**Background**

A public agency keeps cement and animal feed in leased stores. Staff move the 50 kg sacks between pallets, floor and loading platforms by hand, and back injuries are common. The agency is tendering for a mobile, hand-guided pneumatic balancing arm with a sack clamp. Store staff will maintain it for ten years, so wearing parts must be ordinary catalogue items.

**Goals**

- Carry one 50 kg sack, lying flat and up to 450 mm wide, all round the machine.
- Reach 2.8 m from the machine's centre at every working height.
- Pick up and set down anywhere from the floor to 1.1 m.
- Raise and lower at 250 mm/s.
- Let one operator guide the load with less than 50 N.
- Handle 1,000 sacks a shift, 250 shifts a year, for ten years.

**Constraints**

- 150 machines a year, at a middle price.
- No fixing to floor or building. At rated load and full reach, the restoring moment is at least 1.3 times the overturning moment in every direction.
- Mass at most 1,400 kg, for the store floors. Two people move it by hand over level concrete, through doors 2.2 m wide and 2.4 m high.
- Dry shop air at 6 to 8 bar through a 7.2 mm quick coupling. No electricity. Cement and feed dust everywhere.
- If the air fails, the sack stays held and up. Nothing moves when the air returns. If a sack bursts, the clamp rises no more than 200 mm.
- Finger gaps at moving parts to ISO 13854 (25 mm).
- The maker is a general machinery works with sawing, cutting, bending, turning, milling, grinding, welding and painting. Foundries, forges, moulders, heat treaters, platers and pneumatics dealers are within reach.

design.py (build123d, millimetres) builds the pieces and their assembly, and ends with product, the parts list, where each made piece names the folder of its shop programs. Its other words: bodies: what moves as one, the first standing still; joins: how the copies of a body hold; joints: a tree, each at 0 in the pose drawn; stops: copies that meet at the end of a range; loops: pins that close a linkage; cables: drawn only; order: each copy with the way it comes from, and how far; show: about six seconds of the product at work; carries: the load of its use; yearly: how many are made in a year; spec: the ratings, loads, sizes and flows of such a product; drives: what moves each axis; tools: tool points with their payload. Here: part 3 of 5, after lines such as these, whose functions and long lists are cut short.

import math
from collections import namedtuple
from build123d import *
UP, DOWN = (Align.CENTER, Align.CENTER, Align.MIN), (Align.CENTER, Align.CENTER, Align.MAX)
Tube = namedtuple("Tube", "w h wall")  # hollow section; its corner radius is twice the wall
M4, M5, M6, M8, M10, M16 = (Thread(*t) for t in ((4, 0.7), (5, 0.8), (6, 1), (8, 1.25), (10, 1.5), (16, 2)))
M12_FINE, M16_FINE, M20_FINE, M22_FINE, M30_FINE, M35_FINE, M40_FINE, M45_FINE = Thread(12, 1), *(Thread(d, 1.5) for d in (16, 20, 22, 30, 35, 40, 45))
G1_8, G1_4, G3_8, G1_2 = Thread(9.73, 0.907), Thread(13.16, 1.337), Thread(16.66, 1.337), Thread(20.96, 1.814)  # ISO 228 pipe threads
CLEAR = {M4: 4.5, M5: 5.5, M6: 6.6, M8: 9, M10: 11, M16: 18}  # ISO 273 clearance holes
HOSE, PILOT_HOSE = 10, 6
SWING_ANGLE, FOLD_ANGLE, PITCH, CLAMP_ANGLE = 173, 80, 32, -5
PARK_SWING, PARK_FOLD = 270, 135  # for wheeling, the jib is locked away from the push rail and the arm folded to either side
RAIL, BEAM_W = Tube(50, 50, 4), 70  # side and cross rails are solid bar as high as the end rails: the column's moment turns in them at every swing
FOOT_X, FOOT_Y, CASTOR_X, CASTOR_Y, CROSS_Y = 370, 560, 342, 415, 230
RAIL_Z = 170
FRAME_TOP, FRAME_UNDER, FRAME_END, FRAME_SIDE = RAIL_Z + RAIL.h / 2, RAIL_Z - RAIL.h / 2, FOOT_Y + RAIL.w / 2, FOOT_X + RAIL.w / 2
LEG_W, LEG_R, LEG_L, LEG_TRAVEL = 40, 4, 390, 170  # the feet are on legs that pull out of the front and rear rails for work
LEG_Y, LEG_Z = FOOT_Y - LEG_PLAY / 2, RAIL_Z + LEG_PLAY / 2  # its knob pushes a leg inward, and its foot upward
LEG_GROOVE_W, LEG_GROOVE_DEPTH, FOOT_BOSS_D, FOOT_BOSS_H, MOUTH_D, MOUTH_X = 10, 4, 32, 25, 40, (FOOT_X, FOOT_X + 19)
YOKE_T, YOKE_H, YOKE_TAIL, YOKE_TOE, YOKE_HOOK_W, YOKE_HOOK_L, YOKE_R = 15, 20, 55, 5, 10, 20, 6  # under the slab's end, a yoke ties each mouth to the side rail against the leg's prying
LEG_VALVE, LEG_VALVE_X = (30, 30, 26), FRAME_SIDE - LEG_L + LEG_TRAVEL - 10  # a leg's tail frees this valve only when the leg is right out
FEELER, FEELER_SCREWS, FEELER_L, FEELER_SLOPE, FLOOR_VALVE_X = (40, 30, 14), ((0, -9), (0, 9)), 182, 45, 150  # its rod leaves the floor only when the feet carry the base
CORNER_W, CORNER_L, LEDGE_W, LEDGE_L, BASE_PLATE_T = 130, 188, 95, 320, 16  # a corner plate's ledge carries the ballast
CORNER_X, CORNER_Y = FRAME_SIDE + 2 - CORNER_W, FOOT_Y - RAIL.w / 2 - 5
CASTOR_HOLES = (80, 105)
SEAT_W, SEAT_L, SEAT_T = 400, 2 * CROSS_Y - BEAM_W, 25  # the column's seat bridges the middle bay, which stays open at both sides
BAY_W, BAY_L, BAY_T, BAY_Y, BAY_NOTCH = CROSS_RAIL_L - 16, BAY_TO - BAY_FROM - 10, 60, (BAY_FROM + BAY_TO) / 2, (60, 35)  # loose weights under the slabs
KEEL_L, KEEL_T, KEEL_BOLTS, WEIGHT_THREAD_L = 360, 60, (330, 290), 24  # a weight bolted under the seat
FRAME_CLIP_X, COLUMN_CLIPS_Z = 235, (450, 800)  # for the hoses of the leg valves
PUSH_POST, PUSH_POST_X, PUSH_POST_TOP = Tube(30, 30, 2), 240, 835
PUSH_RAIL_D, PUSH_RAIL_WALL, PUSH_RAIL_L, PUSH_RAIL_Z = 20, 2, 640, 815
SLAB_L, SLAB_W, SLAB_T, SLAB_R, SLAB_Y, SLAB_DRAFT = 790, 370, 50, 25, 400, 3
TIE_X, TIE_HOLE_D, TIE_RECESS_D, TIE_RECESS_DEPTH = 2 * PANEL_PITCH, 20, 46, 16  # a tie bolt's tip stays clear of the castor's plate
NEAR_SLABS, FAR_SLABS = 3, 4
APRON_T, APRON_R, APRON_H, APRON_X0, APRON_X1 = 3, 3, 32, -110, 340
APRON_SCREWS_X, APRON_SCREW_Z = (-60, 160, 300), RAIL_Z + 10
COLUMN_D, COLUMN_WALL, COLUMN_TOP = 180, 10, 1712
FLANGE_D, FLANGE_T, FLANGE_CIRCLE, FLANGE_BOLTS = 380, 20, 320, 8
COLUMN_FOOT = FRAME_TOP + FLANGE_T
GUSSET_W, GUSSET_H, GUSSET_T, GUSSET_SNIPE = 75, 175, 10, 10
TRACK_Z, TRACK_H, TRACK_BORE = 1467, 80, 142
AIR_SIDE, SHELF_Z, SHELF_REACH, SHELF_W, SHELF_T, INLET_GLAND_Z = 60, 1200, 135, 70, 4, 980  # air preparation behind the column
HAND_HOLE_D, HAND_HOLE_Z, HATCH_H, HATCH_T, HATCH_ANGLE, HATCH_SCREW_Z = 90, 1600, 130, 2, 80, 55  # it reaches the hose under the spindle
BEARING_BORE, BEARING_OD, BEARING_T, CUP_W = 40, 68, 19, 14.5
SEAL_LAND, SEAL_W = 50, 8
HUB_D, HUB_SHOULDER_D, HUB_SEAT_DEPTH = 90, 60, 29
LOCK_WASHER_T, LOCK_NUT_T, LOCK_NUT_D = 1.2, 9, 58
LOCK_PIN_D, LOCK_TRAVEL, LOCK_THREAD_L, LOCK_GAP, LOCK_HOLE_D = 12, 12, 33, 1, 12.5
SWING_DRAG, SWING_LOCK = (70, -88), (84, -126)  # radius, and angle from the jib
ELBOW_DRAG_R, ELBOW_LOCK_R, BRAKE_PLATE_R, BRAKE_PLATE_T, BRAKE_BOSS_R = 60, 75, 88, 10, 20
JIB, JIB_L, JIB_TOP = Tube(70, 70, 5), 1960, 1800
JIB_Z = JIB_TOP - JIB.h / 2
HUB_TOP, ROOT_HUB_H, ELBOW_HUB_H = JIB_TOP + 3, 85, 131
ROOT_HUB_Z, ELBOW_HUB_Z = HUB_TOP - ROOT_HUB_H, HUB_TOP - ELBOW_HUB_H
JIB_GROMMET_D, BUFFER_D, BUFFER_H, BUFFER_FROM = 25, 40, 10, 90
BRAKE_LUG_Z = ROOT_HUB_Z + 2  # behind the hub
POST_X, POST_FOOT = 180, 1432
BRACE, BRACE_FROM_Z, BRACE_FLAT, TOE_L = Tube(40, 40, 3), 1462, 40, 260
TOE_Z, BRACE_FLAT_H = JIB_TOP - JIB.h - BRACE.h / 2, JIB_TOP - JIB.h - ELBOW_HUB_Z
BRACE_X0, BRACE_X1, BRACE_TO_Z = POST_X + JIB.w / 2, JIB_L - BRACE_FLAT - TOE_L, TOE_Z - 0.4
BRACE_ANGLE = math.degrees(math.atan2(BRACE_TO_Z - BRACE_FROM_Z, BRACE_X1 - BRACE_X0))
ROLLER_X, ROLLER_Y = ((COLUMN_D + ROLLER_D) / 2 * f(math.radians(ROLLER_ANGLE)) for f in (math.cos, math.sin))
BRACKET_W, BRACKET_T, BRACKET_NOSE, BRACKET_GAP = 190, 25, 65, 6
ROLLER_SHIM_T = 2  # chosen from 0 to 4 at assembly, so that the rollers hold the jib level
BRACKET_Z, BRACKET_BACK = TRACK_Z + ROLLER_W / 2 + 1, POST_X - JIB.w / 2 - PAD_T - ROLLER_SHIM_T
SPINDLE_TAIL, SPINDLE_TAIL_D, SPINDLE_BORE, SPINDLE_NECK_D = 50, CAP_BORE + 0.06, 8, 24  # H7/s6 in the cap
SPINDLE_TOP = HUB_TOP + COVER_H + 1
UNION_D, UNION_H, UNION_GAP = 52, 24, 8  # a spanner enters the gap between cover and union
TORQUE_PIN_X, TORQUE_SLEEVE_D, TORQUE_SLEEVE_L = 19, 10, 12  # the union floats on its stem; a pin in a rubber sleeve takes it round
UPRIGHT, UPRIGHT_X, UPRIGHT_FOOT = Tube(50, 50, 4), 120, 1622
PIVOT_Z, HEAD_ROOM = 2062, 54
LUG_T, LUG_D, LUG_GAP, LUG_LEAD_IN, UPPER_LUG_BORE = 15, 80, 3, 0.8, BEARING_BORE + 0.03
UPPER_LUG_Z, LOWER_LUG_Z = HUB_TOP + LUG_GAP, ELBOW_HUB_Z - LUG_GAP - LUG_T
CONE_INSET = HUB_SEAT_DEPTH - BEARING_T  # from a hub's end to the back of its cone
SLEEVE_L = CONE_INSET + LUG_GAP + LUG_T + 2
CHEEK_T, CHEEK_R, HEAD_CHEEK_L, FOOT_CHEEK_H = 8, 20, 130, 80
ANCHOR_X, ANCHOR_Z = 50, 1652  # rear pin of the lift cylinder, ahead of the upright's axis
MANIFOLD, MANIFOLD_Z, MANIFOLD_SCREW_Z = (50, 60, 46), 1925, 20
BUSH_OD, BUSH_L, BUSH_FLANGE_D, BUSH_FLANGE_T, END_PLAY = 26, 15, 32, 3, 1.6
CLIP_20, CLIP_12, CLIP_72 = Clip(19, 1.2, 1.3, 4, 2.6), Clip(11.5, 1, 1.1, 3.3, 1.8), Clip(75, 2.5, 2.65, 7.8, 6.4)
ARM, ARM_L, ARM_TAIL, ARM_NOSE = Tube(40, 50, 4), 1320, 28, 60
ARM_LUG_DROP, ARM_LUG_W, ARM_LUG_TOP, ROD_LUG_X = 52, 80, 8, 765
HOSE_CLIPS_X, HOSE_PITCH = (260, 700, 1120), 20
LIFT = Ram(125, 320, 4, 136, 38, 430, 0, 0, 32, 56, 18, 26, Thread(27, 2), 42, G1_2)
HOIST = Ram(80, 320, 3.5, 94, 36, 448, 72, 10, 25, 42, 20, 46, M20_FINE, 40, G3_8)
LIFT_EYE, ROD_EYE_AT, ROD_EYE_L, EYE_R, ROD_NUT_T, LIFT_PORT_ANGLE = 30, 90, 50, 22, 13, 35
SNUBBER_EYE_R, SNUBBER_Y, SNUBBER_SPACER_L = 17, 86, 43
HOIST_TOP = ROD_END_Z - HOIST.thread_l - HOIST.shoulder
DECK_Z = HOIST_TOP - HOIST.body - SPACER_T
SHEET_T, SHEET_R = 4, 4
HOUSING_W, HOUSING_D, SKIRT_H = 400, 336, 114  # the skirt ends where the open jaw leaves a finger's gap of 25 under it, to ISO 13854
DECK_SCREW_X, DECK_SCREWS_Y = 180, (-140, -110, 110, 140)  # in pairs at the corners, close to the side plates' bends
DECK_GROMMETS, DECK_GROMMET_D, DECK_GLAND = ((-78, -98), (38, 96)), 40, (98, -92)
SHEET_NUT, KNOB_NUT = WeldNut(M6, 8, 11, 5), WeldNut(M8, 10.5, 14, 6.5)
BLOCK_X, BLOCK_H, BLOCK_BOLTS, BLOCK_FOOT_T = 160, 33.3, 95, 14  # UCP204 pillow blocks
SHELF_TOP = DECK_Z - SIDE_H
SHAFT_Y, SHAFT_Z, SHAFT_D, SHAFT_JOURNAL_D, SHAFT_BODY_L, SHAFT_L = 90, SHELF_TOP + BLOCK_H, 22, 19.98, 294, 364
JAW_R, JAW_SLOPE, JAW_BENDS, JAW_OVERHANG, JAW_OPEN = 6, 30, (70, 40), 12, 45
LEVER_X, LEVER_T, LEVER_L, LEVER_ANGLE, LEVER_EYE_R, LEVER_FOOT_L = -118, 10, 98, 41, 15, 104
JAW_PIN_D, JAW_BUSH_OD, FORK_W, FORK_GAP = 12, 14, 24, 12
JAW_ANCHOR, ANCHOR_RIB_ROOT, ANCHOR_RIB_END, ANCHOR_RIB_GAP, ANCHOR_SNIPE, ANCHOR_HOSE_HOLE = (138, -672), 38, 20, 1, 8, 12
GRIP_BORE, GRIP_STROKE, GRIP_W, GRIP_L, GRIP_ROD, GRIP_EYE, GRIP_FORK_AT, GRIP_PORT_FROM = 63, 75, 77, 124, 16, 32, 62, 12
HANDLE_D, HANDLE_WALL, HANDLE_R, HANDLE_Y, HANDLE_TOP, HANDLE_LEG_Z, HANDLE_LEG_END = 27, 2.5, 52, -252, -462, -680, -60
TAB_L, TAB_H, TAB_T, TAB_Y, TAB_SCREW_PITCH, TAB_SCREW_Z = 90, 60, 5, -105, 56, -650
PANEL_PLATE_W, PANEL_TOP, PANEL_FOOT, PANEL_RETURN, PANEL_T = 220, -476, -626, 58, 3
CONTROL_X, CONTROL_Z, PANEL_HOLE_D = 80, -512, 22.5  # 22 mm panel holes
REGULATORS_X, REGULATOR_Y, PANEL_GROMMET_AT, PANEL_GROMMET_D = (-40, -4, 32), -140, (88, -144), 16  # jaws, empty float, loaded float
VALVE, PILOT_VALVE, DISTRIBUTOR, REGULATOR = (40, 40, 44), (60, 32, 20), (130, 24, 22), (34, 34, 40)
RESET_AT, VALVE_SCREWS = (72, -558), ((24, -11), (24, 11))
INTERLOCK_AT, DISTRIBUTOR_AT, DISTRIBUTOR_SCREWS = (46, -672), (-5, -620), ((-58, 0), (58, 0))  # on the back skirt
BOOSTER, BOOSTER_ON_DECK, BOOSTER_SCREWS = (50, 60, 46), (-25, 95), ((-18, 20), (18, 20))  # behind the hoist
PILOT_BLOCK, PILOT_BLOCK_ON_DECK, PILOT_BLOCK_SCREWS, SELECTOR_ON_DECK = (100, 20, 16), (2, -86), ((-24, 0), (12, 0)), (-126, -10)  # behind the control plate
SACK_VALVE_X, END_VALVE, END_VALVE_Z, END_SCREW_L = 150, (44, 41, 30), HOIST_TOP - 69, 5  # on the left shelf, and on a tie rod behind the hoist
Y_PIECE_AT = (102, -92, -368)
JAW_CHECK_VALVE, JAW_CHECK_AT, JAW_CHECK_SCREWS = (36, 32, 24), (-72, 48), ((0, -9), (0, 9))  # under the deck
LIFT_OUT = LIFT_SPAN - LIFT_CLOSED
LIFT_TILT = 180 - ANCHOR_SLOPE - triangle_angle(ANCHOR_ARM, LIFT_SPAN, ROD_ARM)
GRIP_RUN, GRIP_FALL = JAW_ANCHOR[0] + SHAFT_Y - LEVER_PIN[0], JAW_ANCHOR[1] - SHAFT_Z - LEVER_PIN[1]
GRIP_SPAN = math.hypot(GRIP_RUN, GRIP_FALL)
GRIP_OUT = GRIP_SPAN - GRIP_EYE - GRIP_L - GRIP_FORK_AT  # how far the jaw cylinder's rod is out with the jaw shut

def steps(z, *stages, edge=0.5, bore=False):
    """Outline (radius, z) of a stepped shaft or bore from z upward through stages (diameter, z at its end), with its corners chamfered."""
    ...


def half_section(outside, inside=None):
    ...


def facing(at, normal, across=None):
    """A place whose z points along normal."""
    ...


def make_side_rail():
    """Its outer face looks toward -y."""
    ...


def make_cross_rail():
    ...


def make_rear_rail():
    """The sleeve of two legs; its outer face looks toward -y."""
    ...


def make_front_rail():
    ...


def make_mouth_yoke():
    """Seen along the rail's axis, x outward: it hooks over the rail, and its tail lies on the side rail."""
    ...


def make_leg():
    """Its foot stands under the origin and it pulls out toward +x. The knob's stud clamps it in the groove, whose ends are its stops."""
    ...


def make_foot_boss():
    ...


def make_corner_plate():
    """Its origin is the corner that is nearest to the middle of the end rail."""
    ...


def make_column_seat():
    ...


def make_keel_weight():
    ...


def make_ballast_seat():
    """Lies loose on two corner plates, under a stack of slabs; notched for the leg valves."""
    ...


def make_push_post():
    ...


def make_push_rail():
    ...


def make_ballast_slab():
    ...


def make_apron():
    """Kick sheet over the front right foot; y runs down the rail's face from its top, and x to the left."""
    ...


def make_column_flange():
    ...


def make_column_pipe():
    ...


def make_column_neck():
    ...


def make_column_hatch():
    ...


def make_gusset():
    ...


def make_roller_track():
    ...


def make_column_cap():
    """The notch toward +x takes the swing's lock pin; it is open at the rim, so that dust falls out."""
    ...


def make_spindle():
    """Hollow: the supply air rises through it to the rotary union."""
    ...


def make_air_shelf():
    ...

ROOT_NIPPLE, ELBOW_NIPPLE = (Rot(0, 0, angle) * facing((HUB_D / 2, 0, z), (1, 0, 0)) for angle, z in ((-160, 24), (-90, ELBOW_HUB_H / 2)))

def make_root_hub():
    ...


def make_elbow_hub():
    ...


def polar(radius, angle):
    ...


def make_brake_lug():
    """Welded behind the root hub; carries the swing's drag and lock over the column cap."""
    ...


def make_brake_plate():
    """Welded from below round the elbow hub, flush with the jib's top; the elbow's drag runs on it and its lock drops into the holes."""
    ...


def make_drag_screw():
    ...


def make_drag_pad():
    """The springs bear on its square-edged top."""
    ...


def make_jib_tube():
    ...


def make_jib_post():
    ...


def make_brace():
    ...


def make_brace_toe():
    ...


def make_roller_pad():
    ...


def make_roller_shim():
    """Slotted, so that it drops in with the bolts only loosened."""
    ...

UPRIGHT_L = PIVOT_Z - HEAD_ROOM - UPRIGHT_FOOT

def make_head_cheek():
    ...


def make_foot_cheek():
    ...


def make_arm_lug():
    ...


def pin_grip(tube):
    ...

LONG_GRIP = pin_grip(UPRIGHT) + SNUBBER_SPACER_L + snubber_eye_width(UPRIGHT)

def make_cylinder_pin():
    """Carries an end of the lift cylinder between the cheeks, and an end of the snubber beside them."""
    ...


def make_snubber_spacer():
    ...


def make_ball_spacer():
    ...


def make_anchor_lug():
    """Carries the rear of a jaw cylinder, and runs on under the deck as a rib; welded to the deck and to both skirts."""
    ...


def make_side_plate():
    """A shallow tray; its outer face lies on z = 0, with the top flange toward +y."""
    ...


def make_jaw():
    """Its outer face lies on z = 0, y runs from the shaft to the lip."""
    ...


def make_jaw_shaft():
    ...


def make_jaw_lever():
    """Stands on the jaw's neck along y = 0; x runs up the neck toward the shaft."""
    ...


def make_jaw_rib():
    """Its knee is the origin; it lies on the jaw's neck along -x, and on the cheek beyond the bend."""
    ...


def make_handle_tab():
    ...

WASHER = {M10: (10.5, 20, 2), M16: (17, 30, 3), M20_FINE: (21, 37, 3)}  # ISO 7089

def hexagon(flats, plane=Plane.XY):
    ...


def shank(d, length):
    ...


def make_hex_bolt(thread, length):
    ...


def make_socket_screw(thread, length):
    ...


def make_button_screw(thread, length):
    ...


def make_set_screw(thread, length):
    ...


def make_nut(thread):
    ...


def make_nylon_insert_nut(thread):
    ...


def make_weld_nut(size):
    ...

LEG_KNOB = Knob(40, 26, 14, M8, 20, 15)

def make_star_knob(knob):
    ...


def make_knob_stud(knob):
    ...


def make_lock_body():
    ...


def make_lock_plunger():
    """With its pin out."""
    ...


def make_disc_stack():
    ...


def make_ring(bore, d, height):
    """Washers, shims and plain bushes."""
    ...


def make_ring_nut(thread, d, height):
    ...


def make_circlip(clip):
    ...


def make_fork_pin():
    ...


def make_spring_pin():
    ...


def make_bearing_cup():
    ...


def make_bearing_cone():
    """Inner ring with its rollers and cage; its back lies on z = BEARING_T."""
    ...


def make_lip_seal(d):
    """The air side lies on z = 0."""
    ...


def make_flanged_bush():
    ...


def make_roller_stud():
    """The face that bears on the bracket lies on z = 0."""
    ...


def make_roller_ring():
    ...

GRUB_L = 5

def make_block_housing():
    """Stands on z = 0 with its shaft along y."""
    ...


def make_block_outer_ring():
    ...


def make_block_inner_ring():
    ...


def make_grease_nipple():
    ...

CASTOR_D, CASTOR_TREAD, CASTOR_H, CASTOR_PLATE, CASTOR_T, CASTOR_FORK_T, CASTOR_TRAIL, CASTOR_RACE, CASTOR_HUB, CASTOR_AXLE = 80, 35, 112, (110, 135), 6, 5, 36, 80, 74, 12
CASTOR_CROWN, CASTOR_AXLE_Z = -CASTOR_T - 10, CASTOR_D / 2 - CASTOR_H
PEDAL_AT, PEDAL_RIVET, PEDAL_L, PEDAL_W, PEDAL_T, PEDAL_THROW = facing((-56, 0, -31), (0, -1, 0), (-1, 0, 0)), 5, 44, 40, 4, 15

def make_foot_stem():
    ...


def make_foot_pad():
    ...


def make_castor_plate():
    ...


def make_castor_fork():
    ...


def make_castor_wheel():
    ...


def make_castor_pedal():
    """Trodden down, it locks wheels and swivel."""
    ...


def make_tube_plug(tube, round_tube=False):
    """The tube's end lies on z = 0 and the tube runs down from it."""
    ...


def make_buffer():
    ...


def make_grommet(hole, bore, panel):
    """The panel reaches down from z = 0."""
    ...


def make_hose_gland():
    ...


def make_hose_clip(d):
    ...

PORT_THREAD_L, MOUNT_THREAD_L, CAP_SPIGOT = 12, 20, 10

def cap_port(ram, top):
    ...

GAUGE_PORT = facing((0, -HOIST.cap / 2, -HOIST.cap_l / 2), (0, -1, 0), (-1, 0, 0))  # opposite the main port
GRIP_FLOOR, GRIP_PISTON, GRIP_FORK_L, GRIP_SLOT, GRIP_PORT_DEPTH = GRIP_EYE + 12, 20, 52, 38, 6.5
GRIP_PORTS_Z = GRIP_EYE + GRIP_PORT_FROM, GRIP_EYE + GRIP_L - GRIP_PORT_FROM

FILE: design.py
def fork(z, length, slot):
    """A fork with its pin at z and its root at z + length."""
    with BuildPart() as clevis:
        with Locations((0, 0, z + length / 2)):
            Box(FORK_W, FORK_W, abs(length))
        with Locations(facing((0, 0, z), (1, 0, 0))):
            Cylinder(FORK_W / 2, FORK_W)
            Hole(JAW_PIN_D / 2)
        with Locations((0, 0, z)):
            Box(FORK_GAP, 2 * FORK_W, 2 * slot, mode=Mode.SUBTRACT)
    return clevis.part


def make_jaw_cylinder():
    with BuildPart() as body:
        with BuildSketch(Plane.XY.offset(GRIP_EYE)):
            RectangleRounded(GRIP_W, GRIP_W, 8)
            with Locations((0, -GRIP_W / 2), (0, GRIP_W / 2)), GridLocations(36, 0, 2, 1):  # sensor grooves
                Rectangle(4, 8, mode=Mode.SUBTRACT)
        extrude(amount=GRIP_L)
        add(fork(0, GRIP_EYE + 1, GRIP_EYE - 4))
        with Locations((0, 0, GRIP_FLOOR)):
            Cylinder(GRIP_BORE / 2, GRIP_STROKE + GRIP_PISTON, align=UP, mode=Mode.SUBTRACT)
            Cylinder(GRIP_ROD / 2 + 0.05, GRIP_L, align=UP, mode=Mode.SUBTRACT)
        with Locations(*[facing((GRIP_W / 2, 0, z), (1, 0, 0)) for z in GRIP_PORTS_Z]):
            Hole(G1_8.d / 2, GRIP_PORT_DEPTH)
    return body.part


def make_jaw_rod():
    piston = GRIP_FLOOR + GRIP_OUT
    with BuildPart() as rod:
        revolve(half_section(steps(piston, (GRIP_BORE - 0.2, piston + GRIP_PISTON), (GRIP_ROD, GRIP_SPAN - GRIP_FORK_L + 1))), Axis.Z)
        add(fork(GRIP_SPAN, -GRIP_FORK_L, GRIP_SLOT))
    return rod.part


# ---------------------------------------------------------------- bought: valves and fittings
# A port is a push-in socket: the middle of its mouth, the way it faces and the hose that it takes.

Port = namedtuple("Port", "at way d")
SOCKET, SOCKET_DEPTH = 6, 10
BEHIND, ABOVE, BELOW, LEFT, RIGHT = (0, 0, -1), (0, 1, 0), (0, -1, 0), (-1, 0, 0), (1, 0, 0)
NECK_D, NECK_H, PANEL_NUT_D, PANEL_NUT_T, VALVE_THREAD_L = M22_FINE.d, 12, 28, 3.5, 9
BEZEL_D, BEZEL_H = 32, 6
FILTER_W, FILTER_H, FILTER_NUT_D, FILTER_NUT_T = 53, 42, 40, 6
INLET_Y, START_VALVE_L = -FILTER_W / 2 - 17, 42


def rear_ports(size, *places):
    return [Port((x, y, -size[2] - SOCKET), BEHIND, d) for x, y, d in places]


def side_ports(size, side, *places):
    """On the side of a block that faces that way; each place is (along that side, z, hose)."""
    return [Port((side[0] * (size[0] / 2 + SOCKET) or along, side[1] * (size[1] / 2 + SOCKET) or along, z), side, d) for along, z, d in places]


JAW_VALVE_PORTS = rear_ports(VALVE, (-11, 0, PILOT_HOSE), (0, 0, PILOT_HOSE), (11, 0, PILOT_HOSE))  # shut, supply, open
LIFT_VALVE_PORTS = [Port((PANEL_GROMMET_AT[0] - CONTROL_X, VALVE[1] / 2 + SOCKET, -HOUSING_D / 2 - PANEL_GROMMET_AT[1]), ABOVE, HOSE),
                    *rear_ports(VALVE, (0, 0, HOSE), (-14, 0, PILOT_HOSE))]  # supply, out, signal
REGULATOR_PORTS = [*rear_ports(REGULATOR, (0, 9, PILOT_HOSE)), *side_ports(REGULATOR, ABOVE, (0, -24, PILOT_HOSE))]  # in, out
RESET_PORTS = [*side_ports(PILOT_VALVE, LEFT, (4, -12, PILOT_HOSE)), *rear_ports(PILOT_VALVE, (8, -10, PILOT_HOSE), (-6, 4, PILOT_HOSE))]  # in, out, signal
PILOT_BLOCK_PORTS = [*side_ports(PILOT_BLOCK, RIGHT, (0, -9, PILOT_HOSE)), *side_ports(PILOT_BLOCK, ABOVE, *[(x - PILOT_BLOCK_ON_DECK[0], -9, PILOT_HOSE) for x in REGULATORS_X]),
                     *rear_ports(PILOT_BLOCK, (40, -2, PILOT_HOSE), (26, -2, PILOT_HOSE))]  # in, the three regulators, lock-up, end valve
SELECTOR_PORTS = [*side_ports(PILOT_VALVE, ABOVE, *[(x, -11, PILOT_HOSE) for x in (-6, 8, -20)]), *side_ports(PILOT_VALVE, BELOW, (8, -11, PILOT_HOSE))]  # empty, loaded, pilot, out
END_VALVE_PORTS = [Port((x, 24, side * (END_VALVE[2] / 2 + SOCKET)), (0, 0, side), PILOT_HOSE) for x, side in ((-4, 1), (24, -1), (10, -1))]  # hoist's chamber, supply, out
INTERLOCK_PORTS = rear_ports(PILOT_VALVE, (-16, 0, PILOT_HOSE), (-2, 8, PILOT_HOSE), (12, 8, PILOT_HOSE))  # out, in, pilot
DISTRIBUTOR_PORTS = rear_ports(DISTRIBUTOR, (17, 0, HOSE), (50, 0, PILOT_HOSE), (-45, 0, HOSE))  # supply, jaws, booster
BOOSTER_PORTS = [*side_ports(BOOSTER, RIGHT, (-5, -32, HOSE), (19, -32, PILOT_HOSE)), *side_ports(BOOSTER, LEFT, (15, -26, HOSE), (-10, -11, PILOT_HOSE))]  # supply, lock-up, out, pilot
RELIEF_PORT, RELIEF_THREAD_L = facing((-MANIFOLD[0] / 2, -6, -20), LEFT), 8
LEG_VALVE_PORTS = [Port((x, -LEG_VALVE[1] / 2 - SOCKET, -LEG_VALVE[2] / 2), BELOW, PILOT_HOSE) for x in (-7, 7)]
FLOOR_VALVE_PORTS = side_ports(FEELER, RIGHT, *[(y, -FEELER[2] / 2, PILOT_HOSE) for y in (-7, 7)])
SACK_VALVE_PORTS = rear_ports(FEELER, (-13, -7, PILOT_HOSE), (-13, 7, PILOT_HOSE))  # in, out
FEELER_PIVOT, FEELER_SHAFT_D, FEELER_SHAFT_L, FEELER_ROD_D = facing((10, FEELER[1] / 2, -FEELER[2] / 2), ABOVE, RIGHT), 8, 12, 3
MANIFOLD_PORTS = [*rear_ports(MANIFOLD, (0, 0, HOSE)), *[Port((x, MANIFOLD[1] / 2 + SOCKET, -28), ABOVE, HOSE) for x in (-HOSE_PITCH / 2, HOSE_PITCH / 2)],
                  Port((MANIFOLD[0] / 2 + SOCKET, -6, -20), RIGHT, HOSE)]  # supply in, lift line in, supply on, lift line out
BLOCKING_PORT = Port((0, 26, 20), ABOVE, HOSE)
UNION_PORT = Port((0, -UNION_D / 2 - SOCKET, UNION_H / 2), (0, -1, 0), HOSE)
FILTER_PORTS = [Port((x, FILTER_W / 2 + y, -FILTER_H - SOCKET), BEHIND, d) for x, y, d in ((0, 14, HOSE), (-8, 33, PILOT_HOSE), (8, 33, PILOT_HOSE))]  # out, to and from the leg valves
STRAIGHT_PORTS = [Port((0, 0, 24), (0, 0, 1), HOSE)]
ELBOW_PORTS = [Port((27, 0, 17), RIGHT, HOSE)]
TEE_PORTS = [Port((20, 0, 13), RIGHT, PILOT_HOSE), Port((-20, 0, 13), LEFT, PILOT_HOSE)]
Y_PORTS = [Port((0, 0, 24), (0, 0, 1), HOSE), Port((-9, 0, -20), BEHIND, HOSE), Port((9, 0, -20), BEHIND, HOSE)]
CHECK_PORTS = [port for side, along in ((ABOVE, 0), (BELOW, -9), (BELOW, 9), (LEFT, -6)) for port in side_ports(JAW_CHECK_VALVE, side, (along, -15, PILOT_HOSE))]  # out, in, pilot, a branch of the inlet


def with_ports(body, ports, reach=SOCKET + 1):
    with BuildPart() as unit:
        add(body)
        for port in ports:
            with Locations(facing(port.at, port.way)):
                Cylinder(0.7 * port.d + 0.8, reach, align=DOWN)
        for port in ports:
            with Locations(facing(port.at, port.way)):
                Hole(port.d / 2 + 0.1, SOCKET_DEPTH)
    return unit.part


def valve_block(size, screws=()):
    """Lies behind z = 0, against its panel."""
    with BuildPart() as block:
        Box(*size, align=DOWN)
        fillet(block.edges().filter_by(Axis.Z), 2)
        if screws:
            with Locations(*screws):
                Hole(M4.d / 2, VALVE_THREAD_L)
    return block.part


def make_pilot_valve(size, screws, ports):
    return with_ports(valve_block(size, screws), ports)


def make_hand_valve(ports):
    with BuildPart() as body:
        add(valve_block(VALVE))
        Hole(NECK_D / 2, NECK_H)
    return with_ports(body.part, ports)


def make_valve_bezel():
    with BuildPart() as bezel:
        revolve(half_section(steps(-NECK_H, (NECK_D, 0), (BEZEL_D, BEZEL_H), edge=1)), Axis.Z)
        with Locations((0, 0, BEZEL_H)):
            Hole(6.05, BEZEL_H + 8)
    return bezel.part


def make_valve_knob(lever):
    with BuildPart() as knob:
        revolve(half_section(steps(-7.9, (12, BEZEL_H + 0.1), (BEZEL_D - 4, BEZEL_H + 18), edge=1.5)), Axis.Z)
        if lever:
            with BuildSketch(Plane.XY.offset(BEZEL_H + 8)):
                with Locations((-9, 0)):
                    SlotOverall(46, 13)
            extrude(amount=16)
        else:
            with Locations((0, 0, BEZEL_H + 18)):  # the sunk centre of its cap
                Hole(5, 1.5)
    return knob.part


def make_regulator():
    with BuildPart() as body:
        add(valve_block(REGULATOR))
        revolve(half_section(steps(0, (NECK_D, NECK_H), (NECK_D - 8, NECK_H + 2), (NECK_D - 2, NECK_H + 12))), Axis.Z)
    return with_ports(body.part, REGULATOR_PORTS)


FLOAT_STEM_D, FLOAT_BEAD_D, FLOAT_STEM_TOP, FLOAT_KNOB_H = 10, 13, NECK_H + 14, 34


def float_stem(play=0):
    return half_section(steps(NECK_H - 1, (FLOAT_STEM_D + play, FLOAT_STEM_TOP - 3 - play), (FLOAT_BEAD_D + play, FLOAT_STEM_TOP + play)))

def make_float_regulator():
    with BuildPart() as body:
        add(valve_block(REGULATOR))
        revolve(half_section(steps(0, (NECK_D, NECK_H))), Axis.Z)
        revolve(float_stem(), Axis.Z)
    return with_ports(body.part, REGULATOR_PORTS)


def make_float_knob():
    with BuildPart() as knob:
        with BuildSketch(Plane.XY.offset(NECK_H)):
            Circle(NECK_D / 2 - 1)
            with PolarLocations(NECK_D / 2, 8):
                Circle(2, mode=Mode.SUBTRACT)
        extrude(amount=FLOAT_KNOB_H)
        revolve(half_section(steps(0, (NECK_D, NECK_H + FLOAT_KNOB_H), edge=4)), Axis.Z, mode=Mode.INTERSECT)
        revolve(float_stem(0.1), Axis.Z, mode=Mode.SUBTRACT)
    return knob.part


END_SCREW_AT = facing((-HOIST.tie / 2 - END_SCREW_L, 0, 0), LEFT)


def make_end_valve():
    """Straddles a tie rod, which runs along z through the origin, and lies against the hoist's barrel, where the piston's magnet works it."""
    with BuildPart() as body:
        with BuildSketch():
            with Locations((END_SCREW_AT.position.X, -9)):
                RectangleRounded(*END_VALVE[:2], 2, align=(Align.MIN, Align.MIN))
            SlotCenterPoint((0, -HOIST.tie), (0, 0), HOIST.tie, mode=Mode.SUBTRACT)
            with Locations((HOIST.square / 2, -HOIST.square / 2)):
                Circle(HOIST.bore / 2 + HOIST.wall, mode=Mode.SUBTRACT)
        extrude(amount=END_VALVE[2] / 2, both=True)
        with Locations(END_SCREW_AT):
            Hole(M4.d / 2, END_SCREW_L + 1)
    return with_ports(body.part, END_VALVE_PORTS)


def make_manifold():
    with BuildPart() as body:
        add(valve_block(MANIFOLD))
        with GridLocations(0, 2 * MANIFOLD_SCREW_Z, 1, 2):
            Hole(CLEAR[M4] / 2)
        with Locations(RELIEF_PORT):
            Hole(G1_4.d / 2, RELIEF_THREAD_L + 2)
    return with_ports(body.part, MANIFOLD_PORTS)


def make_relief_valve():
    with BuildPart() as body:
        add(shank(G1_4.d, RELIEF_THREAD_L))
        extrude(hexagon(17), 8)
        revolve(half_section(steps(8, (16, 28), (11, 34))), Axis.Z)
        with Locations(facing((0, 0, 14), RIGHT)):
            Hole(2.5)
    return body.part


def make_leg_valve():
    with BuildPart() as body:
        add(valve_block(LEG_VALVE))
        revolve(half_section(steps(0, (M12_FINE.d, RAIL.wall - 0.5))), Axis.Z)
        Sphere(RAIL.wall)
    return with_ports(body.part, LEG_VALVE_PORTS)


def feeler_body(ports, screws=()):
    with BuildPart() as body:
        add(make_pilot_valve(FEELER, screws, ports))
        with Locations(FEELER_PIVOT):
            Hole(FEELER_SHAFT_D / 2 + 0.05, FEELER_SHAFT_L)
    return body.part


def make_floor_valve():
    with BuildPart() as body:
        add(feeler_body(FLOOR_VALVE_PORTS))
        with Locations(*FEELER_SCREWS):
            Hole(CLEAR[M4] / 2)
    return body.part


def make_sack_valve():
    return feeler_body(SACK_VALVE_PORTS, FEELER_SCREWS)


def make_feeler_rod():
    """The lever of a floor or sack valve; its rod points toward +x."""
    with BuildPart() as lever:
        revolve(half_section(steps(0.1 - FEELER_SHAFT_L, (FEELER_SHAFT_D, 0.1), (FEELER_SHAFT_D + 3, 8))), Axis.Z)
        with Locations(facing((0, 0, 4), RIGHT)):
            Cylinder(FEELER_ROD_D / 2, FEELER_L, align=UP)
            with Locations((0, 0, FEELER_L)):
                Sphere(FEELER_ROD_D)
    return lever.part


def make_blocking_valve():
    with BuildPart() as body:
        add(shank(LIFT.port.d, 10))
        extrude(hexagon(24), 6)
        revolve(half_section(steps(6, (28, 34), (18, 58), edge=1)), Axis.Z)
    return with_ports(body.part, [BLOCKING_PORT], 22)


def make_fitting(thread, flats, ports):
    """Push-in fitting, straight, elbow or tee, on its hexagon's underside."""
    port = ports[0]
    with BuildPart() as body:
        add(shank(thread.d, 6))
        extrude(hexagon(flats), 5)
        Cylinder(0.7 * port.d + 1.2, port.at[2] + (0.7 * port.d + 1.2 if port.at[0] else -SOCKET), align=UP)
        add(with_ports(body.part, ports, 20), mode=Mode.REPLACE)
        with Locations((0, 0, port.at[2] + (0.35 * port.d if port.at[0] else 0))):
            Hole(0.35 * port.d, port.at[2] + 2 * SOCKET)
        with Locations(*[facing(each.at, each.way) for each in ports]):
            Cylinder(0.3 * port.d, max(port.at[0], -port.at[0], SOCKET_DEPTH), align=DOWN, mode=Mode.SUBTRACT)
    return body.part


def make_y_piece(ports):
    with BuildPart() as body:
        with BuildSketch(Plane.XY.offset(-14)):
            SlotOverall(36, 18)
        extrude(amount=16)
        with BuildSketch(Plane.XY.offset(2)):
            SlotOverall(36, 18)
        with BuildSketch(Plane.XY.offset(18)):
            SlotOverall(19, 18)
        loft()
    return with_ports(body.part, ports)


def make_silencer(thread):
    with BuildPart() as silencer:
        add(shank(thread.d, 8))
        extrude(hexagon(round(thread.d) + 3), 5)
        revolve(half_section([(thread.d / 2, 5), (thread.d / 2 - 2, 18)]), Axis.Z)
        Cylinder(3, 24, align=UP)  # throttle screw
    return silencer.part


UNION_STEM_D, UNION_WAY_D = 12, 7


def make_union_housing():
    with BuildPart() as body:
        revolve(half_section([(UNION_D / 2, 0), (UNION_D / 2, UNION_H - 8), (UNION_D / 2 - 2, UNION_H - 4), (UNION_D / 2 - 8, UNION_H)]), Axis.Z)
        Cylinder(UNION_STEM_D / 2 + 0.03, UNION_H - 6, align=UP, mode=Mode.SUBTRACT)
        with Locations((TORQUE_PIN_X, 0)):
            Hole(TORQUE_SLEEVE_D / 2)
        add(with_ports(body.part, [UNION_PORT], SOCKET + 3), mode=Mode.REPLACE)
        with Locations((0, 0, UNION_H / 2)):
            Cylinder(UNION_STEM_D / 2 + 4, UNION_WAY_D + 1, mode=Mode.SUBTRACT)
        with Locations(facing(UNION_PORT.at, UNION_PORT.way)):
            Hole(UNION_WAY_D / 2, UNION_D / 2)
    return body.part


def make_union_stem():
    with BuildPart() as stem:
        add(shank(G1_4.d, 8))
        extrude(hexagon(17), UNION_GAP - 0.1)
        Cylinder(UNION_STEM_D / 2, UNION_GAP + UNION_H - 6.1, align=UP)
        with Locations((0, 0, UNION_GAP + UNION_H / 2 + UNION_WAY_D / 2 + 1)):
            Cylinder(UNION_WAY_D / 2, 2 * UNION_H, align=DOWN, mode=Mode.SUBTRACT)
        with Locations(facing((0, 0, UNION_GAP + UNION_H / 2), (0, 1, 0))):
            Hole(UNION_WAY_D / 2 - 0.5)
    return stem.part


def make_filter_regulator():
    """Hangs under z = 0 with its gauge toward +x; the air flows toward +y."""
    middle = -FILTER_H / 2
    with BuildPart() as unit:
        add(valve_block((FILTER_W, FILTER_W, FILTER_H)))
        revolve(half_section(steps(0, (M30_FINE.d, NECK_H), (M30_FINE.d - 8, NECK_H + 2), (M30_FINE.d - 2, NECK_H + 32))), Axis.Z)
        revolve(half_section([(4, -FILTER_H - 104), (4, -FILTER_H - 92), (14, -FILTER_H - 88), (22, -FILTER_H - 76), (22, -FILTER_H)]), Axis.Z)
        with Locations(facing((FILTER_W / 2, 0, middle - 2), (1, 0, 0))):  # gauge
            Cylinder(18, 20, align=UP)
        with Locations((0, (FILTER_W + START_VALVE_L) / 2, middle - 3)):  # start valve
            Box(36, START_VALVE_L, FILTER_H - 6)
        with Locations((0, INLET_Y, middle - 3)):  # lock-out valve with its knob
            Box(36, 34, FILTER_H - 6)
            with Locations((26, 0)):
                Box(16, 10, 32)
        with Locations(facing((0, INLET_Y, -FILTER_H), (0, 0, -1))):
            Hole(G1_4.d / 2, PORT_THREAD_L)
    return with_ports(unit.part, FILTER_PORTS)


def make_coupler_plug():
    """Takes the shop's hose: 7.2 mm European quick coupling."""
    with BuildPart() as plug:
        add(shank(G1_4.d, 9))
        extrude(hexagon(17), 5)
        revolve(half_section(steps(5, (12, 12), (9.4, 15), (12, 18), (10, 25))), Axis.Z)
        Hole(3.6)
    return plug.part


# ---------------------------------------------------------------- where everything sits

def spot(frame, *at):
    return [round(v, 4) for v in (frame * Pos(*at)).position]


def way(frame, *along):
    return [round(v, 6) for v in ((frame * Pos(*along)).position - frame.position).normalized()]


WORLD, OVER, SIDES = Location(), Rot(180, 0, 0), (-1, 1)
TO_Y, FROM_Y, TO_X, FROM_X = Rot(-90, 0, 0), Rot(90, 0, 0), Rot(0, 90, 0), Rot(0, -90, 0)  # where a piece's z is turned to
JIB_AT = Rot(0, 0, SWING_ANGLE)
ELBOW_AT = JIB_AT * Pos(JIB_L, 0, 0) * Rot(0, 0, FOLD_ANGLE)
PIVOT_AT, ANCHOR_AT = ELBOW_AT * Pos(UPRIGHT_X, 0, PIVOT_Z), ELBOW_AT * Pos(UPRIGHT_X + ANCHOR_X, 0, ANCHOR_Z)
ARM_AT = PIVOT_AT * Rot(0, PITCH, 0)
ROD_LUG_AT, TIP_AT = (ARM_AT * Pos(x, 0, -ARM_LUG_DROP) for x in (ROD_LUG_X, ARM_L))
LIFT_AT = ANCHOR_AT * Rot(0, 90 - LIFT_TILT, 0) * Pos(0, 0, LIFT_EYE + LIFT.body)
LIFT_ROD_AT = LIFT_AT * Pos(0, 0, LIFT_OUT)
SNUBBER_AT = ANCHOR_AT * Pos(0, -SNUBBER_Y, 0) * Rot(0, 90 - LIFT_TILT, 0)
HANGER_AT = TIP_AT * Rot(0, -PITCH, 0)
CLAMP_AT = Pos(TIP_AT.position) * Rot(0, 0, CLAMP_ANGLE)
HOIST_AT = CLAMP_AT * Pos(0, 0, HOIST_TOP) * Rot(0, 0, 180)
HALVES = [CLAMP_AT, CLAMP_AT * Rot(0, 0, 180)]  # the far jaw and its drive are the near ones, turned round

PLATE_Z = FRAME_UNDER - BASE_PLATE_T
ENDS = [WORLD, Rot(0, 0, 180)]  # front, rear
CORNERS = [Pos(x * FOOT_X, y * LEG_Y, 0) for y in SIDES for x in SIDES]
CORNER_PLATES = [facing((x * CORNER_X, y * CORNER_Y, PLATE_Z if x == y else FRAME_UNDER), (0, 0, x * y), (x, 0, 0)) for y in SIDES for x in SIDES]  # two lie on their backs
LEGS = [facing((x * FOOT_X, y * LEG_Y, LEG_Z), (0, 0, -x * y), (x, 0, 0)) for y in SIDES for x in SIDES]  # as do two legs
YOKES = [facing((x * (FRAME_SIDE - YOKE_T / 2), y * FOOT_Y, RAIL_Z), (y, 0, 0), (0, y, 0)) * Pos(0, 0, -YOKE_T / 2) for y in SIDES for x in SIDES]
BOSS_Z = LEG_Z - LEG_W / 2 - FOOT_BOSS_H
KNOB_NUTS = [facing((x * FOOT_X, y * FRAME_END, LEG_Z), (0, y, 0), (1, 0, 0)) for y in SIDES for x in SIDES]
LEG_KNOBS = [leg * FROM_Y * Pos(0, 0, LEG_W / 2 - LEG_GROOVE_DEPTH + LEG_KNOB.stud) for leg in LEGS]
LEG_VALVES = [facing((x * LEG_VALVE_X, y * (FOOT_Y - RAIL.w / 2), RAIL_Z), (0, y, 0), (-y, 0, 0)) for y in SIDES for x in SIDES]
FLOOR_VALVES = [facing((x * FLOOR_VALVE_X, y * CROSS_Y, FRAME_UNDER), (0, 0, 1), (0, y, 0)) for y in SIDES for x in SIDES]
FLOOR_FEELERS = [valve * FEELER_PIVOT * Rot(0, 0, FEELER_SLOPE if valve.position.Y > 0 else 180 - FEELER_SLOPE) for valve in FLOOR_VALVES]  # all trail toward the push rail
KEEL_SCREWS = [Pos(0, 0, FRAME_TOP) * place for place in GridLocations(*KEEL_BOLTS, 2, 2)]
CASTORS = [Pos(x * CASTOR_X, y * CASTOR_Y, PLATE_Z) * Rot(0, 0, 180) for y in SIDES for x in SIDES]
WHEELS = [place * Pos(-CASTOR_TRAIL, 0, CASTOR_AXLE_Z) * TO_Y for place in CASTORS]
STACKS = [(end * Pos(0, SLAB_Y, FRAME_UNDER + BAY_T), count) for end, count in zip(ENDS[::-1], (NEAR_SLABS, FAR_SLABS))]
TIES = [stack * Pos(x * TIE_X, 0, count * SLAB_T - TIE_RECESS_DEPTH) for stack, count in STACKS for x in SIDES]
TIE_LENGTHS = [count * SLAB_T + BAY_T for _, count in STACKS]
PUSH_Y = FRAME_END + PUSH_POST.h / 2
COLUMN_BOLTS = [Pos(0, 0, COLUMN_FOOT) * place for place in PolarLocations(FLANGE_CIRCLE / 2, FLANGE_BOLTS, 180 / FLANGE_BOLTS)]
AIR_AT = Rot(0, 0, AIR_SIDE)
FILTER_AT, INLET_AT = AIR_AT * Pos(SHELF_REACH, 0, SHELF_Z), AIR_AT * Pos(COLUMN_D / 2, 0, INLET_GLAND_Z) * TO_X
HATCH_AT, RISER_AT = AIR_AT * Pos(0, 0, HAND_HOLE_Z), Pos(0, 0, COLUMN_TOP - SPINDLE_TAIL) * OVER
PILOT_CLIPS = [*[facing((FRAME_CLIP_X, y * CROSS_Y, FRAME_UNDER), (0, 0, -1), (0, 1, 0)) for y in SIDES], *[AIR_AT * Pos(COLUMN_D / 2, 0, z) * TO_X for z in COLUMN_CLIPS_Z]]

HUBS = [JIB_AT * Pos(0, 0, ROOT_HUB_Z), JIB_AT * Pos(JIB_L, 0, ELBOW_HUB_Z)]
HUB_ENDS = [HUBS[1] * OVER, HUBS[1] * Pos(0, 0, ELBOW_HUB_H)]
NIPPLES = [hub * nipple for hub, nipple in zip(HUBS, (ROOT_NIPPLE, ELBOW_NIPPLE))]
BEARINGS = [end * Pos(0, 0, -HUB_SEAT_DEPTH) for end in HUB_ENDS]
SHIMS = [ELBOW_AT * Pos(0, 0, ELBOW_HUB_Z + CONE_INSET - SLEEVE_L) * OVER, BEARINGS[1] * Pos(0, 0, -LOCK_WASHER_T)]
BRAKE_LUGS_TOP = BRAKE_LUG_Z + LUG_T - COLUMN_TOP, UPPER_LUG_Z + LUG_T - JIB_TOP  # above the faces on which the pads run
DRAGS = [JIB_AT * Pos(0, 0, COLUMN_TOP) * Pos(polar(*SWING_DRAG)), ELBOW_AT * Pos(ELBOW_DRAG_R, 0, JIB_TOP)]
LOCKS = [JIB_AT * Pos(0, 0, COLUMN_TOP) * Pos(polar(*SWING_LOCK)), ELBOW_AT * Pos(-ELBOW_LOCK_R, 0, JIB_TOP)]
LOCK_BODIES = [place * Pos(0, 0, LOCK_GAP + LOCK_THREAD_L) for place in LOCKS]
ROLLERS = [JIB_AT * Pos(ROLLER_X, y * ROLLER_Y, BRACKET_Z) for y in SIDES]
PAD_AT = JIB_AT * facing((BRACKET_BACK + ROLLER_SHIM_T, 0, BRACKET_Z + BRACKET_T / 2), (1, 0, 0), (0, 1, 0))
UNION_AT = JIB_AT * Pos(0, 0, SPINDLE_TOP + UNION_GAP)
MANIFOLD_AT = ELBOW_AT * facing((UPRIGHT_X - UPRIGHT.w / 2, 0, MANIFOLD_Z), (1, 0, 0), (0, 1, 0))
PIVOTS = [(PIVOT_AT, UPRIGHT), (ANCHOR_AT, UPRIGHT), (ROD_LUG_AT, ARM), (TIP_AT, ARM)]
PINS = [place * Pos(0, pin_grip(tube) / 2, 0) * TO_Y for place, tube in PIVOTS]
PIN_GRIPS = [pin_grip(UPRIGHT), LONG_GRIP, LONG_GRIP, pin_grip(ARM)]
BUSHES = [place * turn * Pos(0, 0, (tube.w - END_PLAY) / 2 - BUSH_FLANGE_T) for place, tube in PIVOTS[:3] for turn in (FROM_Y, TO_Y)]
CLIPS = [ARM_AT * Pos(x, 0, ARM.h / 2) for x in HOSE_CLIPS_X]
LIFT_PORTS, HOIST_PORTS = ([frame * cap_port(ram, top) for top in (0, ram.cap_l - ram.body)] for frame, ram in ((LIFT_AT, LIFT), (HOIST_AT, HOIST)))
BLOCKING_AT, GAUGE_AT = LIFT_PORTS[1], HOIST_AT * GAUGE_PORT

SHAFTS = [half * Pos(0, -SHAFT_Y, SHAFT_Z) for half in HALVES]
NECKS = [shaft * Rot(180 + JAW_SLOPE, 0, 0) * Pos(0, 0, -SHAFT_D / 2 - SHEET_T) for shaft in SHAFTS]
BLOCKS = [shaft * Pos(x * BLOCK_X, 0, -BLOCK_H) * Rot(0, 0, 90 * x) for shaft in SHAFTS for x in SIDES]
INSERTS = [block * Pos(0, 0, BLOCK_H) * FROM_Y for block in BLOCKS]
BLOCK_SCREWS = [block * Pos(x * (BLOCK_BOLTS / 2 - 2), 0, 0) for block in BLOCKS for x in SIDES]
GRIPS = [half * facing((LEVER_X, *JAW_ANCHOR), (0, -GRIP_RUN, -GRIP_FALL), (1, 0, 0)) for half in HALVES]
GRIP_EYES = [grip * Pos(0, 0, z) * FROM_X for grip in GRIPS for z in (0, GRIP_SPAN)]
GRIP_PORTS = [grip * facing((GRIP_W / 2, 0, z), (1, 0, 0), (0, 1, 0)) for grip in GRIPS for z in GRIP_PORTS_Z]
TABS = [CLAMP_AT * facing((x * HOUSING_W / 2, TAB_Y, TAB_SCREW_Z), (x, 0, 0), (0, x, 0)) for x in SIDES]


def on_panel(x, z):
    return CLAMP_AT * facing((x, -HOUSING_D / 2, z), (0, -1, 0), (1, 0, 0))


def on_back(x, z):
    return CLAMP_AT * facing((x, HOUSING_D / 2 - SHEET_T, z), (0, 1, 0), (-1, 0, 0))


def cheeks(place, tube):
    return [place * Pos(0, y, 0) * FROM_Y for y in (-tube.w / 2, tube.w / 2 + CHEEK_T)]


HAND_VALVES = [on_panel(x * CONTROL_X, CONTROL_Z) for x in SIDES]
KNOBS = [valve * Pos(0, 0, PANEL_T) for valve in HAND_VALVES]
REGULATORS = [CLAMP_AT * Pos(x, REGULATOR_Y, PANEL_TOP - PANEL_T) for x in REGULATORS_X]
RESET, INTERLOCK, DISTRIBUTOR_ON = on_panel(*RESET_AT), on_back(*INTERLOCK_AT), on_back(*DISTRIBUTOR_AT)
BOOSTER_AT, PILOT_BLOCK_AT, SELECTOR = (CLAMP_AT * Pos(*at, DECK_Z) * OVER for at in (BOOSTER_ON_DECK, PILOT_BLOCK_ON_DECK, SELECTOR_ON_DECK))
JAW_CHECK = CLAMP_AT * Pos(*JAW_CHECK_AT, DECK_Z - SHEET_T)
SACK_VALVE, END_VALVE_AT = CLAMP_AT * Pos(-SACK_VALVE_X, 0, SHELF_TOP) * OVER, CLAMP_AT * Pos(-HOIST.square / 2, HOIST.square / 2, END_VALVE_Z)
SACK_FEELER = SACK_VALVE * FEELER_PIVOT * Rot(0, 0, -FEELER_SLOPE)
VALVE_FIXINGS = [unit * Pos(x, y, PANEL_T if unit is RESET else SHEET_T) for unit, pattern in (
    (RESET, VALVE_SCREWS), (INTERLOCK, VALVE_SCREWS), (DISTRIBUTOR_ON, DISTRIBUTOR_SCREWS), (BOOSTER_AT, BOOSTER_SCREWS), (JAW_CHECK, JAW_CHECK_SCREWS),
    (PILOT_BLOCK_AT, PILOT_BLOCK_SCREWS), (SELECTOR, VALVE_SCREWS), (SACK_VALVE, FEELER_SCREWS)) for x, y in pattern]
Y_PIECE = CLAMP_AT * Pos(*Y_PIECE_AT)
DECK_FIXINGS = [CLAMP_AT * Pos(x * DECK_SCREW_X, y, DECK_Z) for x in SIDES for y in DECK_SCREWS_Y]
TAB_FIXINGS = [place * Pos(x * TAB_SCREW_PITCH / 2, 0, 0) for place in TABS for x in SIDES]

if __name__ == "__main__":
    side_rail, cross_rail, corner_plate, ballast_seat, push_post = make_side_rail(), make_cross_rail(), make_corner_plate(), make_ballast_seat(), make_push_post()
    slab, gusset, head_cheek, foot_cheek, arm_lug = make_ballast_slab(), make_gusset(), make_head_cheek(), make_foot_cheek(), make_arm_lug()
    cylinder_pin, snubber_spacer, anchor_lug, side_plate, tab = make_cylinder_pin(), make_snubber_spacer(), make_anchor_lug(), make_side_plate(), make_handle_tab()
    jaw, jaw_shaft, jaw_lever, jaw_cylinder, jaw_rod = make_jaw(), make_jaw_shaft(), make_jaw_lever(), make_jaw_cylinder(), make_jaw_rod()
    foot_stem, foot_pad, foot_nut, castor_plate, castor_fork, wheel = make_foot_stem(), make_foot_pad(), make_nut(M16), make_castor_plate(), make_castor_fork(), make_castor_wheel()
    castor_bolt, column_bolt, short_tie, long_tie = make_hex_bolt(M10, 20), make_hex_bolt(M16, 45), *(make_hex_bolt(M16, length) for length in TIE_LENGTHS)
    washer_10, washer_16, washer_20, nut_10, nut_20 = *(make_ring(*WASHER[thread]) for thread in (M10, M16, M20_FINE)), make_nylon_insert_nut(M10), make_nut(M20_FINE)
    bracket_bolt, block_bolt, hoist_screw, cover_screw = make_hex_bolt(M10, 25), make_hex_bolt(M10, 35), make_socket_screw(M10, 35), make_socket_screw(M4, 20)
    leg, foot_boss, leg_valve, knob_nut, ball_spacer = make_leg(), make_foot_boss(), make_leg_valve(), make_weld_nut(KNOB_NUT), make_ball_spacer()
    leg_knob, leg_screw, lock_body, lock_plunger = make_star_knob(LEG_KNOB), make_knob_stud(LEG_KNOB), make_lock_body(), make_lock_plunger()
    drag_screw, drag_pad, disc_stack = make_drag_screw(), make_drag_pad(), make_disc_stack()
    manifold_screw, weld_nut, spring_pin, pilot_clip = make_socket_screw(M4, 50), make_weld_nut(SHEET_NUT), make_spring_pin(), make_hose_clip(PILOT_HOSE)
    sheet_screw, hatch_screw, clip_screw, small_screw, apron_screw = make_button_screw(M6, 16), make_button_screw(M5, 8), *(make_button_screw(M4, length) for length in (20, 10, 6))
    upright_plug, post_plug, arm_plug = make_tube_plug(UPRIGHT), make_tube_plug(PUSH_POST), make_tube_plug(ARM)
    bar_plug, handle_plug = (make_tube_plug(Tube(d, d, wall), True) for d, wall in ((PUSH_RAIL_D, PUSH_RAIL_WALL), (HANDLE_D, HANDLE_WALL)))
    cup, cone, seal, nipple, buffer = make_bearing_cup(), make_bearing_cone(), make_lip_seal(BEARING_OD), make_grease_nipple(), make_buffer()
    shim = make_ring(BEARING_BORE + 0.2, SEAL_LAND, LOCK_WASHER_T)
    roller_stud, roller_ring, bush, circlip = make_roller_stud(), make_roller_ring(), make_flanged_bush(), make_circlip(CLIP_20)
    jaw_bush, fork_pin, fork_clip = make_ring(JAW_PIN_D, JAW_BUSH_OD, LEVER_T), make_fork_pin(), make_circlip(CLIP_12)
    block, outer_ring, inner_ring, grub_screw = make_block_housing(), make_block_outer_ring(), make_block_inner_ring(), make_set_screw(M6, GRUB_L)
    jib_grommet, deck_grommet, gland, hose_clip = make_grommet(JIB_GROMMET_D, 19, JIB.wall), make_grommet(DECK_GROMMET_D, 32, SHEET_T), make_hose_gland(), make_hose_clip(HOSE)
    bezel, tee, pilot_elbow = make_valve_bezel(), make_fitting(G1_8, 12, TEE_PORTS), make_fitting(G1_8, 12, TEE_PORTS[1:])

    pedal, floor_valve, feeler_rod = make_castor_pedal(), make_floor_valve(), make_feeler_rod()
    mouth_yoke, jaw_rib = make_mouth_yoke(), make_jaw_rib()
    float_regulator, float_knob, panel_nut = make_float_regulator(), make_float_knob(), make_ring_nut(M22_FINE, PANEL_NUT_D, PANEL_NUT_T)

    assembly = Compound(children=[
        *[Pos(x * (FRAME_SIDE - BEAM_W / 2), 0, RAIL_Z) * Rot(0, 0, 90 * x) * side_rail for x in SIDES],  # Side rail
        *[Pos(0, y * CROSS_Y, RAIL_Z) * cross_rail for y in SIDES],  # Cross rail
        Pos(0, -FOOT_Y, RAIL_Z) * make_front_rail(),  # Front rail-1
        ENDS[1] * Pos(0, -FOOT_Y, RAIL_Z) * make_rear_rail(),  # Rear rail-1
        *[place * mouth_yoke for place in YOKES],  # Mouth yoke
        *[place * knob_nut for place in KNOB_NUTS],  # Knob nut
        *[place * leg for place in LEGS],  # Leg
        *[corner * Pos(0, 0, BOSS_Z) * foot_boss for corner in CORNERS],  # Foot boss
        *[place * leg_knob for place in LEG_KNOBS],  # Leg knob
        *[place * leg_screw for place in LEG_KNOBS],  # Leg screw
        *[place * leg_valve for place in LEG_VALVES],  # Leg valve
        *[place * floor_valve for place in FLOOR_VALVES],  # Floor valve
        *[place * feeler_rod for place in FLOOR_FEELERS],  # Floor feeler
        *[place * Pos(x, y, -FEELER[2]) * OVER * clip_screw for place in FLOOR_VALVES for x, y in FEELER_SCREWS],  # Floor valve screw
        *[place * corner_plate for place in CORNER_PLATES],  # Corner plate
        Pos(0, 0, FRAME_TOP - SEAT_T) * make_column_seat(),  # Column seat-1
        Pos(0, 0, FRAME_TOP - SEAT_T - KEEL_T) * make_keel_weight(),  # Keel weight-1
        *[place * Pos(0, 0, WASHER[M16][2]) * column_bolt for place in KEEL_SCREWS],  # Keel bolt
        *[stack * Pos(0, BAY_Y - SLAB_Y, -BAY_T) * ballast_seat for stack, _ in STACKS],  # Ballast seat
        *[Pos(x * PUSH_POST_X, PUSH_Y, FRAME_UNDER) * push_post for x in SIDES],  # Push post
        Pos(0, PUSH_Y, PUSH_RAIL_Z) * make_push_rail(),  # Push rail-1
        *[ELBOW_AT * Pos(UPRIGHT_X, 0, UPRIGHT_FOOT) * end * upright_plug for end in (OVER, Pos(0, 0, UPRIGHT_L))],  # Plug 50
        *[Pos(x * PUSH_POST_X, PUSH_Y, PUSH_POST_TOP) * post_plug for x in SIDES],  # Plug 30
        *[Pos(0, PUSH_Y, PUSH_RAIL_Z) * turn * Pos(0, 0, PUSH_RAIL_L / 2) * bar_plug for turn in (FROM_X, TO_X)],  # Plug 20
        *[corner * foot_stem for corner in CORNERS],  # Foot stem
        *[corner * foot_pad for corner in CORNERS],  # Foot pad
        *[corner * Pos(0, 0, BOSS_Z) * OVER * foot_nut for corner in CORNERS],  # Foot nut
        *[place * castor_plate for place in CASTORS],  # Castor plate
        *[place * castor_fork for place in CASTORS],  # Castor fork
        *[place * wheel for place in WHEELS],  # Castor wheel
        *[place * PEDAL_AT * pedal for place in CASTORS],  # Castor pedal
        *[place * hole * Pos(0, 0, -CASTOR_T) * OVER * castor_bolt for place in CASTORS for hole in GridLocations(*CASTOR_HOLES, 2, 2)],  # Castor bolt
        *[stack * Pos(0, 0, k * SLAB_T) * slab for stack, count in STACKS for k in range(count)],  # Ballast slab
        *[tie * Pos(0, 0, WASHER[M16][2]) * short_tie for tie in TIES[:2]],  # Short tie bolt
        *[tie * Pos(0, 0, WASHER[M16][2]) * long_tie for tie in TIES[2:]],  # Long tie bolt
        *[place * washer_16 for place in COLUMN_BOLTS + TIES + KEEL_SCREWS],  # Washer M16
        facing((0, -FRAME_END, FRAME_TOP), (0, -1, 0), (-1, 0, 0)) * make_apron(),  # Apron-1
        *[Pos(x, -FRAME_END - APRON_T, APRON_SCREW_Z) * FROM_Y * apron_screw for x in APRON_SCREWS_X],  # Apron screw
        Pos(0, 0, FRAME_TOP) * make_column_flange(),  # Column flange-1
        *[place * Pos(0, 0, WASHER[M16][2]) * column_bolt for place in COLUMN_BOLTS],  # Column bolt
        AIR_AT * Pos(0, 0, COLUMN_FOOT) * make_column_pipe(),  # Column pipe-1
        *[place * Pos(0, GUSSET_T / 2, COLUMN_FOOT) * FROM_Y * gusset for place in PolarLocations(COLUMN_D / 2, 4)],  # Gusset
        Pos(0, 0, TRACK_Z) * make_roller_track(),  # Roller track-1
        AIR_AT * Pos(0, 0, TRACK_Z + TRACK_H / 2) * make_column_neck(),  # Column neck-1
        HATCH_AT * make_column_hatch(),  # Column hatch-1
        *[HATCH_AT * Pos(COLUMN_D / 2 + HATCH_T, 0, z * HATCH_SCREW_Z) * TO_X * hatch_screw for z in SIDES],  # Hatch screw
        Pos(0, 0, COLUMN_TOP) * Rot(0, 0, PARK_SWING + SWING_LOCK[1]) * make_column_cap(),  # Column cap-1
        Pos(0, 0, COLUMN_TOP) * make_spindle(),  # Spindle-1
        AIR_AT * Pos(0, 0, SHELF_Z) * make_air_shelf(),  # Air shelf-1
        FILTER_AT * make_filter_regulator(),  # Filter regulator-1
        FILTER_AT * Pos(0, 0, SHELF_T) * make_ring_nut(M30_FINE, FILTER_NUT_D, FILTER_NUT_T),  # Filter nut-1
        FILTER_AT * Pos(0, INLET_Y, -FILTER_H) * OVER * make_coupler_plug(),  # Coupler plug-1
        *[place * gland for place in (INLET_AT, CLAMP_AT * Pos(*DECK_GLAND, DECK_Z))],  # Hose gland
        *[place * pilot_clip for place in PILOT_CLIPS],  # Pilot clip
        RISER_AT * make_fitting(G1_4, 17, STRAIGHT_PORTS),  # Riser fitting-1
        HUBS[0] * make_root_hub(),  # Root hub-1
        JIB_AT * Pos(0, 0, BRAKE_LUG_Z) * make_brake_lug(),  # Brake lug-1
        HUBS[1] * make_elbow_hub(),  # Elbow hub-1
        JIB_AT * Pos(JIB_L, 0, JIB_TOP - BRAKE_PLATE_T) * make_brake_plate(),  # Brake plate-1
        JIB_AT * Pos(0, 0, JIB_Z) * make_jib_tube(),  # Jib tube-1
        JIB_AT * Pos(POST_X, 0, POST_FOOT) * make_jib_post(),  # Jib post-1
        JIB_AT * Pos(POST_X, 0, POST_FOOT) * OVER * make_tube_plug(JIB),  # Plug 70-1
        JIB_AT * Pos(BRACE_X0, 0, BRACE_FROM_Z) * Rot(0, -BRACE_ANGLE, 0) * make_brace(),  # Brace-1
        JIB_AT * Pos(BRACE_X1, 0, TOE_Z) * make_brace_toe(),  # Brace toe-1
        PAD_AT * make_roller_pad(),  # Roller pad-1
        PAD_AT * Pos(0, 0, -ROLLER_SHIM_T) * make_roller_shim(),  # Roller shim-1
